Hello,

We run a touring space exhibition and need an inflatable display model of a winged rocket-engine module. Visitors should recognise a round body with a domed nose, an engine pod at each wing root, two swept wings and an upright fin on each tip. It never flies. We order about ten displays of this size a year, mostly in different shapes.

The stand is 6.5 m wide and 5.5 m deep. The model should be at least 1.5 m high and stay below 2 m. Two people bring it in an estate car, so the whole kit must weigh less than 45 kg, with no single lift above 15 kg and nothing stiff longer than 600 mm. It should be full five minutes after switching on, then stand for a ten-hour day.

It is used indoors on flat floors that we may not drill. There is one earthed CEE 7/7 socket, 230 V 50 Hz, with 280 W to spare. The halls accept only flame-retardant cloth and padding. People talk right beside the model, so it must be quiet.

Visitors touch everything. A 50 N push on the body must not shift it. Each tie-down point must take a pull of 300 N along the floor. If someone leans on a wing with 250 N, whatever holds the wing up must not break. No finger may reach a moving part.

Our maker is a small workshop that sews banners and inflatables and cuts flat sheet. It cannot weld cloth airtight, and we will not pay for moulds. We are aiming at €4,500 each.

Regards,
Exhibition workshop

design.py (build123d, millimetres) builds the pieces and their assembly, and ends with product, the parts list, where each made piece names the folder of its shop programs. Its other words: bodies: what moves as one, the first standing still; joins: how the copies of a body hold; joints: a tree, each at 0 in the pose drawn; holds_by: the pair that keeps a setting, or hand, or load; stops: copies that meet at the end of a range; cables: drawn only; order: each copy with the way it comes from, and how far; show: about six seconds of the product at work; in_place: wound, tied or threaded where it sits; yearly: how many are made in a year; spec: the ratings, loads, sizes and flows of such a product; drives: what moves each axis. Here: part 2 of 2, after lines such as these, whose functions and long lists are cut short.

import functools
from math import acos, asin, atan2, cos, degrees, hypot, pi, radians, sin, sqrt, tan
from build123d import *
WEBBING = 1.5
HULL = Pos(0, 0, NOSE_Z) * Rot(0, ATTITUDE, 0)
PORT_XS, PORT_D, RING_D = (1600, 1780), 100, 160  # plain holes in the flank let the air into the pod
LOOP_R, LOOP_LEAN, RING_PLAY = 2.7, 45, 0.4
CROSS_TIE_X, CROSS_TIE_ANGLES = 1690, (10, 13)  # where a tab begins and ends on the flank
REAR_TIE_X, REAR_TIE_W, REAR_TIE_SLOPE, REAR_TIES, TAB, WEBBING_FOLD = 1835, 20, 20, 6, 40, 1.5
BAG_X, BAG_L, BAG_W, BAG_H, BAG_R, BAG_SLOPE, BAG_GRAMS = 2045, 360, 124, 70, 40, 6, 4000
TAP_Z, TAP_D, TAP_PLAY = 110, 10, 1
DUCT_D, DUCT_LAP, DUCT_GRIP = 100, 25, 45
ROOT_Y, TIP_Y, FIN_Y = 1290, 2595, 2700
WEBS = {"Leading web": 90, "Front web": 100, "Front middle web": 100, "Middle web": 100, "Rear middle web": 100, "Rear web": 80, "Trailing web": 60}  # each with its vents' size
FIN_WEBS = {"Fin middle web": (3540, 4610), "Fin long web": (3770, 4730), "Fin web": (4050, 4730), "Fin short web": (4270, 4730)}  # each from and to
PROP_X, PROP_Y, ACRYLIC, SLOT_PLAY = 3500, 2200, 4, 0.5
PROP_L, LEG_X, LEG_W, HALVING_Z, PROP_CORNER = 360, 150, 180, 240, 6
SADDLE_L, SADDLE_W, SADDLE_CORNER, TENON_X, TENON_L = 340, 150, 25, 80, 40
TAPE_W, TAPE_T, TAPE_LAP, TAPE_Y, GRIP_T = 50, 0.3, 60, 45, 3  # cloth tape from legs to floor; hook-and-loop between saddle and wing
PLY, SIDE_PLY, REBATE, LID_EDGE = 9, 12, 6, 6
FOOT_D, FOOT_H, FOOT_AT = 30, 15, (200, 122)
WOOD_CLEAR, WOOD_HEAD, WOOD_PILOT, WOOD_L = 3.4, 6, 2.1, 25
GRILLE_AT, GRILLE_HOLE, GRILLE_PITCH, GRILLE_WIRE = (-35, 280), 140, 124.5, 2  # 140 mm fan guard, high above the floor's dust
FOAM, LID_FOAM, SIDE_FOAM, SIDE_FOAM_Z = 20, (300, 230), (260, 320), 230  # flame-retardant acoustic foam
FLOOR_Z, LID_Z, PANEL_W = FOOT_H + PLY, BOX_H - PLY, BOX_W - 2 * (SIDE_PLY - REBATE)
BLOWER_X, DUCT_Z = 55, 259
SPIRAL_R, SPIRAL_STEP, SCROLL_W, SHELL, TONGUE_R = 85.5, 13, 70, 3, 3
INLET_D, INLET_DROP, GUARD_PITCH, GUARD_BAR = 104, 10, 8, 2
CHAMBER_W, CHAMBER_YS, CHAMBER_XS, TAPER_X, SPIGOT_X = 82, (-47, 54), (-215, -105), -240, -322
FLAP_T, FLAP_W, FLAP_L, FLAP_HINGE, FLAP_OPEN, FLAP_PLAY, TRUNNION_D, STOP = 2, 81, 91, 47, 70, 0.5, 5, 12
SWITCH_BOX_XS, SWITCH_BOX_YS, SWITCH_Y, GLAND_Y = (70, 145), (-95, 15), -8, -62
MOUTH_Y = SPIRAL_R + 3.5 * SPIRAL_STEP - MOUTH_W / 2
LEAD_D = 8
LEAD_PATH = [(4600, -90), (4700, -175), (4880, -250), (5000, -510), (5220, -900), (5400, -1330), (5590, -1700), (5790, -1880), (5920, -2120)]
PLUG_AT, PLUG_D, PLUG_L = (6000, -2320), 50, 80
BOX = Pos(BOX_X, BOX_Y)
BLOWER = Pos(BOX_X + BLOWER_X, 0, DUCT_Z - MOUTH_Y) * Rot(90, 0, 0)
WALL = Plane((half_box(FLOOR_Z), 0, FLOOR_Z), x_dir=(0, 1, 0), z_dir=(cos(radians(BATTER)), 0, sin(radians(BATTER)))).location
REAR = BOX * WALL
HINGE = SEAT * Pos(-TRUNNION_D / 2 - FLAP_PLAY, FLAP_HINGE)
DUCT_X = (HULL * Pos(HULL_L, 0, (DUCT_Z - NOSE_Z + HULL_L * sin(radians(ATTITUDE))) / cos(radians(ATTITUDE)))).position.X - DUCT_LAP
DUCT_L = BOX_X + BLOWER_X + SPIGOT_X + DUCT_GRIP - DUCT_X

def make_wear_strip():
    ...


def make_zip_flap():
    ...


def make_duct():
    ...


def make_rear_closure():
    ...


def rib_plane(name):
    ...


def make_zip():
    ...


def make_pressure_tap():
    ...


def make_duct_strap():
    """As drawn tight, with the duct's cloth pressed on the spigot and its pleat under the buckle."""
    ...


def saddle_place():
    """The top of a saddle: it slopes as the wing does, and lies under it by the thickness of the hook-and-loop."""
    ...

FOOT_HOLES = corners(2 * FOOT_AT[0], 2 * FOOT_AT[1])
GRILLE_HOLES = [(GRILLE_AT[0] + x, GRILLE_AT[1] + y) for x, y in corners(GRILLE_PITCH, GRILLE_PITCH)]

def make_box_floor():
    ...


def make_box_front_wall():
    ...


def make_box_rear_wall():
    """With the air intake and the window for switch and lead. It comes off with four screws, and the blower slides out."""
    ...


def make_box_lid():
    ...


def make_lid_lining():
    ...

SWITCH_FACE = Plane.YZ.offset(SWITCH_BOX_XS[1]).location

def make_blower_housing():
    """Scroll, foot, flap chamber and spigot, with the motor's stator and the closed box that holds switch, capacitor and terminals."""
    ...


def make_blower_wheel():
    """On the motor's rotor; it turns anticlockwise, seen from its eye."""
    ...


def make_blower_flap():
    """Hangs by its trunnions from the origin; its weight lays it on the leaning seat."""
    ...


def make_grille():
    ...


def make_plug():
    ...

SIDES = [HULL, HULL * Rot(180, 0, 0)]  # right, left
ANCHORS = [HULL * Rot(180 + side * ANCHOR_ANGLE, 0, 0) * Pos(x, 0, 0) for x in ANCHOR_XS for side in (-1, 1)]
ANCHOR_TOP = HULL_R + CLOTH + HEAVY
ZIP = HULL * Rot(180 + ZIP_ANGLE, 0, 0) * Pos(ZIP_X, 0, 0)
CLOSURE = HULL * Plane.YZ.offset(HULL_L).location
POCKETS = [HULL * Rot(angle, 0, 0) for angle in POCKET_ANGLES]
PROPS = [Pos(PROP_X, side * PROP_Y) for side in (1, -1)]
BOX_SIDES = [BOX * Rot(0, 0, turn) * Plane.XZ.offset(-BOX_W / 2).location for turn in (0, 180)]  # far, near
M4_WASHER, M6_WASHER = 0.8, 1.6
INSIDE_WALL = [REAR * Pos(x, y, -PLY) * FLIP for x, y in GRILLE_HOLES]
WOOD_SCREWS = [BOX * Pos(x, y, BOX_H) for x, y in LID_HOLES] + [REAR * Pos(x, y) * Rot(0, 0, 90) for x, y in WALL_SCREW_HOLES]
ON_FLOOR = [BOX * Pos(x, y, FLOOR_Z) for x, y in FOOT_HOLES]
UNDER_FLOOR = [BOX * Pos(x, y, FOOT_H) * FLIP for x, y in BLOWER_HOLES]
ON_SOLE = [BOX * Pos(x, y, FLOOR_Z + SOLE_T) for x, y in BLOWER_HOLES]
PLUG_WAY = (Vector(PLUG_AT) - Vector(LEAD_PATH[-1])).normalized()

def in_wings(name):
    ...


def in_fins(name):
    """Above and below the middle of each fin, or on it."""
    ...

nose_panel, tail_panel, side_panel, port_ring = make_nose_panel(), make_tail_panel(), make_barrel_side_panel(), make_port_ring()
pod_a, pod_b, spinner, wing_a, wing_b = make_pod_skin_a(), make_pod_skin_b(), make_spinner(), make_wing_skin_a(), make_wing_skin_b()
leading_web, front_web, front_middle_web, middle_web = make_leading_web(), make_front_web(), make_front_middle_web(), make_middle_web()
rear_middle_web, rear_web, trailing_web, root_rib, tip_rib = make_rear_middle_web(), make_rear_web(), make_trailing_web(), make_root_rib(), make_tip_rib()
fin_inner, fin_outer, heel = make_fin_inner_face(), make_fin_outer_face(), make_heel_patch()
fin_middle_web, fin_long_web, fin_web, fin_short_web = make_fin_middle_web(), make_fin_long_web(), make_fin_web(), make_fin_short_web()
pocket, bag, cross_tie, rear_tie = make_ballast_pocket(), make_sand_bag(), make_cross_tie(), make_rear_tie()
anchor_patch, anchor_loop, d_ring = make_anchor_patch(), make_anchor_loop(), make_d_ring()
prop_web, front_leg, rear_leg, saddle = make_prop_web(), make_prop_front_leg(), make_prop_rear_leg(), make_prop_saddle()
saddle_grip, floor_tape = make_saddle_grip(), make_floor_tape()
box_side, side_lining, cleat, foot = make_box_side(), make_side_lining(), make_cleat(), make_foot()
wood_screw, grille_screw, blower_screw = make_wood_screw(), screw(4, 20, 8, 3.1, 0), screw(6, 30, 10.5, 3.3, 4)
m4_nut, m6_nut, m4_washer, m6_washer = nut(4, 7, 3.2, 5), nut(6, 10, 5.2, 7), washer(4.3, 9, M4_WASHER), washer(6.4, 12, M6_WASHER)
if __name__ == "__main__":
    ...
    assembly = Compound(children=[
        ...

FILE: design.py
        CLOSURE * make_rear_closure(),  # Rear closure-1
        CLOSURE * Pos(0, TAP_Z) * make_pressure_tap(),  # Pressure tap-1
        *[side * Rot(-90, 0, 0) * Pos(x, 0, 0) * port_ring for side in SIDES for x in PORT_XS],  # Port ring
        *[side * Pos(CROSS_TIE_X, 0, 0) * cross_tie for side in SIDES],  # Cross tie
        *[HULL * Rot(360 / REAR_TIES * k, 0, 0) * rear_tie for k in range(REAR_TIES)],  # Rear tie
        ZIP * make_zip(),  # Zip-1
        ZIP * make_zip_flap(),  # Zip flap-1
        *[place * anchor_patch for place in ANCHORS],  # Anchor patch
        *[place * Pos(0, 0, ANCHOR_TOP) * anchor_loop for place in ANCHORS],  # Anchor loop
        *[place * Pos(0, 0, ANCHOR_TOP + WEBBING + LOOP_R) * d_ring for place in ANCHORS],  # D ring
        HULL * make_wear_strip(),  # Wear strip-1
        *[place * pocket for place in POCKETS],  # Ballast pocket
        *[place * bag for place in POCKETS],  # Sand bag
        *[side * pod_a for side in SIDES],  # Pod skin A
        *[side * pod_b for side in SIDES],  # Pod skin B
        *[side * spinner for side in SIDES],  # Spinner
        *[side * wing_a for side in SIDES],  # Wing skin A
        *[side * wing_b for side in SIDES],  # Wing skin B
        *[place * leading_web for place in in_wings("Leading web")],  # Leading web
        *[place * front_web for place in in_wings("Front web")],  # Front web
        *[place * front_middle_web for place in in_wings("Front middle web")],  # Front middle web
        *[place * middle_web for place in in_wings("Middle web")],  # Middle web
        *[place * rear_middle_web for place in in_wings("Rear middle web")],  # Rear middle web
        *[place * rear_web for place in in_wings("Rear web")],  # Rear web
        *[place * trailing_web for place in in_wings("Trailing web")],  # Trailing web
        *[side * rib_plane("root").location * root_rib for side in SIDES],  # Root rib
        *[side * rib_plane("tip").location * tip_rib for side in SIDES],  # Tip rib
        *[side * fin_inner for side in SIDES],  # Fin inner face
        *[side * fin_outer for side in SIDES],  # Fin outer face
        *[place * fin_middle_web for place in in_fins("Fin middle web")],  # Fin middle web
        *[place * fin_long_web for place in in_fins("Fin long web")],  # Fin long web
        *[place * fin_web for place in in_fins("Fin web")],  # Fin web
        *[place * fin_short_web for place in in_fins("Fin short web")],  # Fin short web
        *[HULL * Pos(0, y, 0) * heel for y in (0, -2 * FIN_Y)],  # Heel patch
        Pos(DUCT_X + DUCT_L / 2, 0, DUCT_Z) * make_duct(),  # Duct-1
        Pos(DUCT_X + DUCT_L - DUCT_GRIP / 2, 0, DUCT_Z) * make_duct_strap(),  # Duct strap-1
        *[place * Plane.XZ.offset(-ACRYLIC / 2).location * prop_web for place in PROPS],  # Prop web
        *[place * Plane.YZ.offset(-LEG_X - ACRYLIC / 2).location * front_leg for place in PROPS],  # Prop front leg
        *[place * Plane.YZ.offset(LEG_X - ACRYLIC / 2).location * rear_leg for place in PROPS],  # Prop rear leg
        *[place * saddle_place() * Pos(0, 0, -ACRYLIC) * saddle for place in PROPS],  # Prop saddle
        *[place * saddle_place() * Pos(0, side * (TAPE_W - SADDLE_W) / 2) * saddle_grip for side, place in zip((1, -1), PROPS)],  # Saddle grip
        *[place * Rot(0, 0, turn) * Pos(-LEG_X - ACRYLIC / 2, y) * floor_tape for place in PROPS for turn in (0, 180) for y in (-TAPE_Y, TAPE_Y)],  # Floor tape
        BOX * Pos(0, 0, FOOT_H) * make_box_floor(),  # Box floor-1
        *[place * box_side for place in BOX_SIDES],  # Box side
        BOX * Rot(0, 0, 180) * WALL * make_box_front_wall(),  # Box front wall-1
        REAR * make_box_rear_wall(),  # Box rear wall-1
        BOX * Pos(0, 0, LID_Z) * make_box_lid(),  # Box lid-1
        *[place * Pos(0, 0, -PLY) * cleat for place in WOOD_SCREWS],  # Cleat
        *[place * wood_screw for place in WOOD_SCREWS],  # Wood screw
        BOX * Pos(0, 0, LID_Z - FOAM) * make_lid_lining(),  # Lid lining-1
        *[place * Pos(0, SIDE_FOAM_Z, SIDE_PLY) * side_lining for place in BOX_SIDES],  # Side lining
        *[BOX * Pos(x, y, FOOT_H) * foot for x, y in FOOT_HOLES],  # Foot
        *[place * m6_washer for place in ON_FLOOR],  # Foot washer
        *[place * Pos(0, 0, M6_WASHER) * m6_nut for place in ON_FLOOR],  # Foot nut
        REAR * Pos(*GRILLE_AT) * make_grille(),  # Grille-1
        *[REAR * Pos(x, y, GRILLE_WIRE) * grille_screw for x, y in GRILLE_HOLES],  # Grille screw
        *[place * m4_washer for place in INSIDE_WALL],  # M4 washer
        *[place * Pos(0, 0, M4_WASHER) * m4_nut for place in INSIDE_WALL],  # M4 nut
        BLOWER * make_blower_housing(),  # Blower housing-1
        BLOWER * make_blower_wheel(),  # Blower wheel-1
        BLOWER * HINGE * make_blower_flap(),  # Blower flap-1
        *[place * m6_washer for place in UNDER_FLOOR + ON_SOLE],  # Blower washer
        *[place * Pos(0, 0, M6_WASHER) * blower_screw for place in UNDER_FLOOR],  # Blower screw
        *[place * Pos(0, 0, M6_WASHER) * m6_nut for place in ON_SOLE],  # Blower nut
        Plane((*PLUG_AT, PLUG_D / 2), z_dir=PLUG_WAY).location * make_plug(),  # Plug-1
    ])


# ================================================================== product
def spot(place, x=0, y=0, z=0):
    return [round(v, 3) for v in (place * Pos(x, y, z)).position]


def way(place, x=0, y=0, z=0):
    return [round(v, 5) for v in (place * Pos(x, y, z)).position - place.position]


def copies(name, first, last=None):
    return [f"{name}-{k}" for k in (range(first, last + 1) if last else range(1, first + 1))]


def put(names, direction=(0, 0, 1), travel=60):
    return {"put": [names] if isinstance(names, str) else names, "from": list(direction), "travel": travel}


def group(name, steps, direction, travel):
    return [{"group": name, "steps": steps}, put("@" + name, direction, travel)]


def made(names, material, finish):
    return {name: {"folder": name.lower().replace(" ", "_"), "material": material, "finish": finish} for name in names.split(", ")}


def bought(name, material, finish, grams, *threads):
    return {"bought": name, "material": material, "finish": finish, "grams": grams, **({"threads": list(threads)} if threads else {})}


def thread(male, d, pitch, start, end):
    return {"male": male, "d": d, "pitch": pitch, "from": list(start), "to": list(end)}


def seams(kind, one, *others):
    return [[one, other, kind] for other in others]


def fin_webs(n):
    """The webs of the right (1) or left (2) fin that tie its two faces."""
    return [copy for name in list(FIN_WEBS)[1:] for copy in copies(name, 2 * n - 1, 2 * n)]


def side_seams(n):
    """Pod, wing and fin of the right (1) or left (2) side."""
    pods, wings, faces = [f"Pod skin A-{n}", f"Pod skin B-{n}"], [f"Wing skin A-{n}", f"Wing skin B-{n}"], [f"Fin inner face-{n}", f"Fin outer face-{n}"]
    return [[*pods, "sew"], [*wings, "sew"], [*faces, "sew"],
            *seams("sew", f"Barrel side panel-{n}", *pods, *copies("Port ring", 2 * n - 1, 2 * n), *copies("Cross tie", 2), "Barrel top panel-1", "Barrel belly panel-1", f"Tail panel-{2 * n - 1}"),
            *seams("sew", f"Tail panel-{2 * n - 1}", *pods),
            *seams("sew", f"Spinner-{n}", *pods), *seams("sew", f"Root rib-{n}", *pods, *wings), *seams("sew", f"Tip rib-{n}", *wings, faces[0]),
            *[join for name in WEBS for join in seams("sew", f"{name}-{n}", *wings, f"Tip rib-{n}")],
            *[join for copy in [*fin_webs(n), f"Heel patch-{n}"] for join in seams("sew", copy, *faces)], *seams("sew", f"Fin middle web-{n}", faces[1], f"Tip rib-{n}"),
            *seams("glue", f"Prop web-{n}", f"Prop front leg-{n}", f"Prop rear leg-{n}", f"Prop saddle-{n}"), [f"Prop saddle-{n}", f"Saddle grip-{n}", "glue"], [wings[2 - n], f"Saddle grip-{n}", "sew"],
            *seams("glue", f"Prop front leg-{n}", *copies("Floor tape", 4 * n - 3, 4 * n - 2)), *seams("glue", f"Prop rear leg-{n}", *copies("Floor tape", 4 * n - 1, 4 * n))]


def flank_order(n):
    """Wing and fin are sewn inside out and turned through the pod's open root; its flange is then topstitched on the flank, while that still lies flat."""
    side = SIDES[n - 1]
    up, out, inward, aft = (way(side, *v) for v in ((0, 0, 1), (0, 1, 0), (0, -1, 0), (1, 0, 0)))
    pod = [put(f"Pod skin B-{n}"), put(f"Pod skin A-{n}", up), put(f"Spinner-{n}", aft)]
    fin = [put(f"Fin outer face-{n}"), put([f"Fin middle web-{n}", *fin_webs(n)], inward, 120), put(f"Fin inner face-{n}", inward, 120), put(f"Heel patch-{n}", way(HULL, 0.7, 0, -0.7), 120)]
    wing = [put(f"Wing skin B-{n}"), put([f"{name}-{n}" for name in WEBS], up, 200), put(f"Wing skin A-{n}", up, 200),
            put(f"Root rib-{n}", inward), put(f"Tip rib-{n}", out), *group(f"fin {n}", fin, out, 60), *group(f"pod {n}", pod, inward, 60)]
    flank = [put(f"Tail panel-{2 * n - 1}"), put(f"Barrel side panel-{n}", out), put(copies("Port ring", 2 * n - 1, 2 * n), inward), *group(f"wing {n}", wing, out, 260)]
    return group(f"flank {n}", flank, out, 300)


def prop_order(n):
    steps = [put(f"Prop web-{n}"), put([f"Prop front leg-{n}", f"Prop rear leg-{n}"], travel=520), put(f"Prop saddle-{n}", way(HULL, 0, 0, 1)), put(f"Saddle grip-{n}", way(HULL, 0, 0, 1))]
    return [*group(f"prop {n}", steps, (-1, 0, 0), 900), put(copies("Floor tape", 4 * n - 3, 4 * n - 2), (-1, 0, 0)), put(copies("Floor tape", 4 * n - 1, 4 * n), (1, 0, 0))]


AFT, AHEAD, UP, DOWN = (way(HULL, *v) for v in ((1, 0, 0), (-1, 0, 0), (0, 0, 1), (0, 0, -1)))
OUT_OF_WALL, INTO_WALL, BELOW = way(REAR, 0, 0, 1), way(REAR, 0, 0, -1), (0, 0, -1)
BELLY_STEPS = [put("Barrel belly panel-1"), put("Zip-1", way(ZIP, 0, 0, 1)), put("Zip flap-1", way(ZIP, 0, 0, -1)),
               *[step for k, place in enumerate(ANCHORS, 1) for step in (
                   put(f"Anchor patch-{k}", way(place, 0, 0, 1)),
                   *group(f"anchor {k}", [put(f"D ring-{k}"), {"put": [f"Anchor loop-{k}"], "in_place": "threaded"}], way(place, 0, 0, 1), 60))]]
# The hull is closed limp and inside out, with the wings rolled up in it, and turned through its zip; ties and sand bags go in by the zip, the bags by their pockets' open rear ends.
HULL_STEPS = [
    put("Tail belly panel-1"), *group("belly", BELLY_STEPS, DOWN, 300), put("Wear strip-1", DOWN),
    *[put(f"{name}-{k + 1}", way(place, 0, 0, 1), 120) for k, place in enumerate(POCKETS) for name in ("Sand bag", "Ballast pocket")],
    *flank_order(1), *flank_order(2), put("Tail panel-2", UP, 300), put("Barrel top panel-1", UP, 300),
    *group("closure", [put("Rear closure-1"), put("Pressure tap-1", AHEAD)], AFT, 60),
    put(copies("Rear tie", REAR_TIES), AHEAD, 2900), put(copies("Cross tie", 2), AHEAD, 1000),
    *[put(copy, AHEAD, 300) for copy in copies("Nose panel", 4)], put("Nose cap-1", AHEAD), put("Duct-1", (1, 0, 0))]
REAR_STEPS = [put("Box rear wall-1"), put("Grille-1", OUT_OF_WALL), put(copies("Grille screw", 4), OUT_OF_WALL), put(copies("M4 washer", 4), INTO_WALL), put(copies("M4 nut", 4), INTO_WALL)]
ON_SIDE = {1: ["Side lining-1", *[f"Cleat-{k}" for k in (1, 2, 5, 7)]], 2: ["Side lining-2", *[f"Cleat-{k}" for k in (3, 4, 6, 8)]]}
TO_SOLE = {(1, 4): [[0, 0, 16], [200, 0, 0]], (2, 3): [[0, 0, 16], [0, -120, 0], [0, 0, 480]]}  # the rear pair by the open back, the front pair from above
BOX_STEPS = [
    put("Box floor-1"), put(copies("Foot", 4), BELOW), put(copies("Foot washer", 4)), put(copies("Foot nut", 4)),
    *[step for n, out in ((1, 1), (2, -1)) for step in group(f"side {n}", [put(f"Box side-{n}"), put(ON_SIDE[n], (0, -out, 0))], (0, out, 0), 60)],
    put("Box front wall-1", (-1, 0, 0)), put(["Blower housing-1", "Blower wheel-1", "Blower flap-1"], (1, 0, 0), 560),
    put(copies("Blower washer", 4), BELOW), put(copies("Blower screw", 4), BELOW),
    *[{"put": [f"Blower {name}-{first + k}" for k in pair], "path": path} for name, first in (("washer", 4), ("nut", 0)) for pair, path in TO_SOLE.items()],
    *group("rear wall", REAR_STEPS, (1, 0, 0), 100), put(copies("Wood screw", 5, 8), OUT_OF_WALL),
    *group("lid", [put("Box lid-1"), put("Lid lining-1", BELOW)], (0, 0, 1), 60), put(copies("Wood screw", 4))]

# One rail: 230 V 50 Hz from the wall socket, 1.5 A running and 5 A for a moment at the start, through the blower's own lead of 3 x 1.0 mm2.
# Plug with 30 mA residual-current device - lead - cord grip - two-pole switch - thermal cut-out - motor with its run capacitor; the earth core goes to the stator.
# From the cord grip on, all of this lies shut in the blower, as its maker wired and tested it: nothing is wired in the wooden box.
# A pull on the lead goes through that grip and the blower's four screws into the box's floor.
# The switch is the stop: the flap falls shut and the skin sinks slowly.
CORD_GRIP = BLOWER * SWITCH_FACE * Pos(GLAND_Y, 0)
CABLES = [
    {"d": LEAD_D, "finish": "black rubber", "through": [
        ["display", [*PLUG_AT, PLUG_D / 2], list(-PLUG_WAY)],
        *[["display", [*p, LEAD_D / 2 + 1], list((Vector(b) - Vector(a)).normalized())] for a, p, b in zip([PLUG_AT, *LEAD_PATH[::-1]], LEAD_PATH[::-1], [*LEAD_PATH[-2::-1], spot(CORD_GRIP, 0, 0, 90)[:2]])],
        *[["display", spot(CORD_GRIP, 0, 0, z), [-1, 0, 0]] for z in (40, 0)]]}]
BLOWER_NAME = ("blower for inflatables with capacitor motor 230 V 280 W 2800 rpm, IP24, 400 Pa, 100 mm outlet, "
               "complete with balanced wheel, intake and outlet guards with gaps of 7 mm at most, non-return flap, thermal cut-out, two-pole switch, cord grip and earthed lead")

product = {
    "name": "Inflatable display model of the Adeline engine module",
    "yearly": 10,
    "pieces": {
        **made("Nose cap, Nose panel, Barrel top panel, Barrel side panel, Barrel belly panel, Tail panel, Tail belly panel, Rear closure, Port ring, Cross tie, Rear tie, Zip flap, "
               "Anchor patch, Anchor loop, Wear strip, Ballast pocket, Pod skin A, Pod skin B, Spinner, Wing skin A, Wing skin B, Root rib, Tip rib, "
               "Fin inner face, Fin outer face, Heel patch, Duct, " + ", ".join([*WEBS, *FIN_WEBS]), "fabric", "white fabric"),
        **made("Prop web, Prop front leg, Prop rear leg, Prop saddle", "acrylic", "clear"),
        **made("Box floor, Box side, Box front wall, Box rear wall, Box lid", "plywood", "#0c1428 paint"),
        **made("Lid lining, Side lining", "foam", "dark grey foam"),
        **made("Cleat", "beech", "beech"),
        "Blower housing": bought(BLOWER_NAME, "PP", "black plastic", 2200),
        "Blower wheel": bought(BLOWER_NAME, "steel", "zinc steel", 950),
        "Blower flap": bought(BLOWER_NAME, "PP", "black plastic", 15),
        "Grille": bought("wire finger guard 140 mm", "steel", "zinc steel", 55),
        "Wood screw": {"bought": f"WOOD 3x{WOOD_L}", "finish": "blackened steel"},
        "Plug": bought("earthed mains plug CEE 7/7 230 V with 30 mA residual-current device", "PC V0", "black plastic", 130),
        "Foot": bought("rubber foot 30 x 15 with M6 stud", "rubber", "black rubber", 22, thread(True, 6, 1, (0, 0, 0), (0, 0, 20))),
        "Zip": bought("nylon coil zip no. 10, 900 long", "fabric", "white fabric", 38),
        "D ring": bought("welded D-ring 25 x 5", "stainless steel 304", "stainless steel", 16),
        "Sand bag": bought("sand bag 4 kg", "fabric", "dark grey fabric", BAG_GRAMS),
        "Pressure tap": bought("flanged pressure tap 6 mm with cap", "TPU", "white plastic", 3),
        "Duct strap": bought("webbing strap 25 mm with cam buckle", "fabric", "black fabric", 45),
        "Saddle grip": bought("flame-retardant hook-and-loop tape 50 mm", "fabric", "white fabric", 10),
        "Floor tape": bought("flame-retardant removable cloth tape 50 mm", "fabric", "black fabric", 2),
        **{name: {"bought": size} for name, size in {
            "Grille screw": "ISO7045 M4x20", "M4 nut": "ISO10511 M4", "M4 washer": "ISO7089 M4", "Blower screw": "ISO7380 M6x30", "Blower washer": "ISO7089 M6",
            "Blower nut": "ISO7040 M6", "Foot nut": "ISO7040 M6", "Foot washer": "ISO7089 M6"}.items()},
    },
    "bodies": {"display": ["Tail belly panel-1"], "impeller": ["Blower wheel-1"], "flap": ["Blower flap-1"]},
    "joins": [
        *[[f"Nose panel-{k + 1}", other, "sew"] for k in range(4) for other in (f"Nose panel-{(k + 1) % 4 + 1}", "Nose cap-1", "Barrel top panel-1" if k < 2 else "Barrel belly panel-1", "Barrel side panel-2" if 0 < k < 3 else "Barrel side panel-1")],
        *seams("sew", "Tail panel-2", "Tail panel-1", "Tail panel-3", "Barrel top panel-1"),
        *seams("sew", "Tail belly panel-1", "Tail panel-1", "Tail panel-3", "Barrel belly panel-1", "Wear strip-1", "Duct-1", *copies("Ballast pocket", 4)),
        *seams("sew", "Rear closure-1", *copies("Tail panel", 3), "Tail belly panel-1", *copies("Rear tie", REAR_TIES)),
        *[[tie, f"Barrel {on}", "sew"] for tie, on in zip(copies("Rear tie", REAR_TIES), ("top panel-1", "side panel-2", "side panel-2", "belly panel-1", "side panel-1", "side panel-1"))],
        *seams("sew", "Barrel belly panel-1", "Wear strip-1", "Zip-1", "Zip flap-1", *copies("Anchor patch", 4)),  # the flap along one edge only, so that the air presses it over the zip
        *[[f"Anchor loop-{k}", f"{name}-{k}", kind] for k in range(1, 5) for name, kind in (("Anchor patch", "sew"), ("D ring", "linked"))],
        *side_seams(1), *side_seams(2),
        *[[bag, "Tail belly panel-1", "rests"] for bag in copies("Sand bag", 4)],
        ["Pressure tap-1", "Rear closure-1", "glue"],
        *seams("tie", "Duct strap-1", "Duct-1", "Blower housing-1"),  # the cam buckle draws the strap tight and gathers the duct into the spigot's grooves
        *[join for n in (1, 2) for join in seams("glue", f"Box side-{n}", "Box floor-1", "Box front wall-1", *ON_SIDE[n])],
        ["Lid lining-1", "Box lid-1", "glue"]],
    "joints": [
        {"name": "blower", "type": "hinge", "on": "display", "moves": "impeller", "at": spot(BLOWER), "axis": [0, -1, 0]},
        {"name": "flap", "type": "hinge", "on": "display", "moves": "flap", "at": spot(BLOWER * HINGE), "axis": [0, 1, 0], "range": [0, FLAP_OPEN], "holds_by": "load"}],
    "stops": [{"joint": "flap", "at": 0, "between": ["Blower flap-1", "Blower housing-1"]}, {"joint": "flap", "at": FLAP_OPEN, "between": ["Blower flap-1", "Blower housing-1"]}],
    "drives": [{"joint": "blower", "by": ["Blower housing-1", "Blower wheel-1"], "rated": 0.6, "peak": 1.1, "speed": 2800 * 6}],
    "cables": CABLES,
    "order": [*HULL_STEPS, *group("blower", BOX_STEPS, (1, 0, 0), 100), {"put": ["Duct strap-1"], "in_place": "wound"},
              *prop_order(1), *prop_order(2), put("Plug-1")],
    "show": [{"move": {"blower": 360}, "seconds": 1}, {"move": {"blower": 1440, "flap": FLAP_OPEN}, "seconds": 1}, {"move": {"blower": 4680}, "seconds": 2.5, "steady": True},
             {"move": {"blower": 5400, "flap": 0}, "seconds": 1.5}],
    "spec": {"grams": 34000, "volts": 230, "watts": 280,
             "loads": [{"on": "D ring-1", "newtons": 300, "way": [-1, 0, 0]}, {"on": "Prop saddle-1", "newtons": 250, "way": [0, 0, -1]}, {"joint": "blower", "newton_metres": 1.1}],
             "flows": [{"of": "air", "bar": 0.004, "in": spot(BLOWER, 0, 0, SCROLL_W / 2 - INLET_DROP / 2), "out": spot(BLOWER, SPIGOT_X + DUCT_GRIP, MOUTH_Y), "open": {"flap": FLAP_OPEN}, "shut": {"flap": 0}, "bore": 40}]},
}
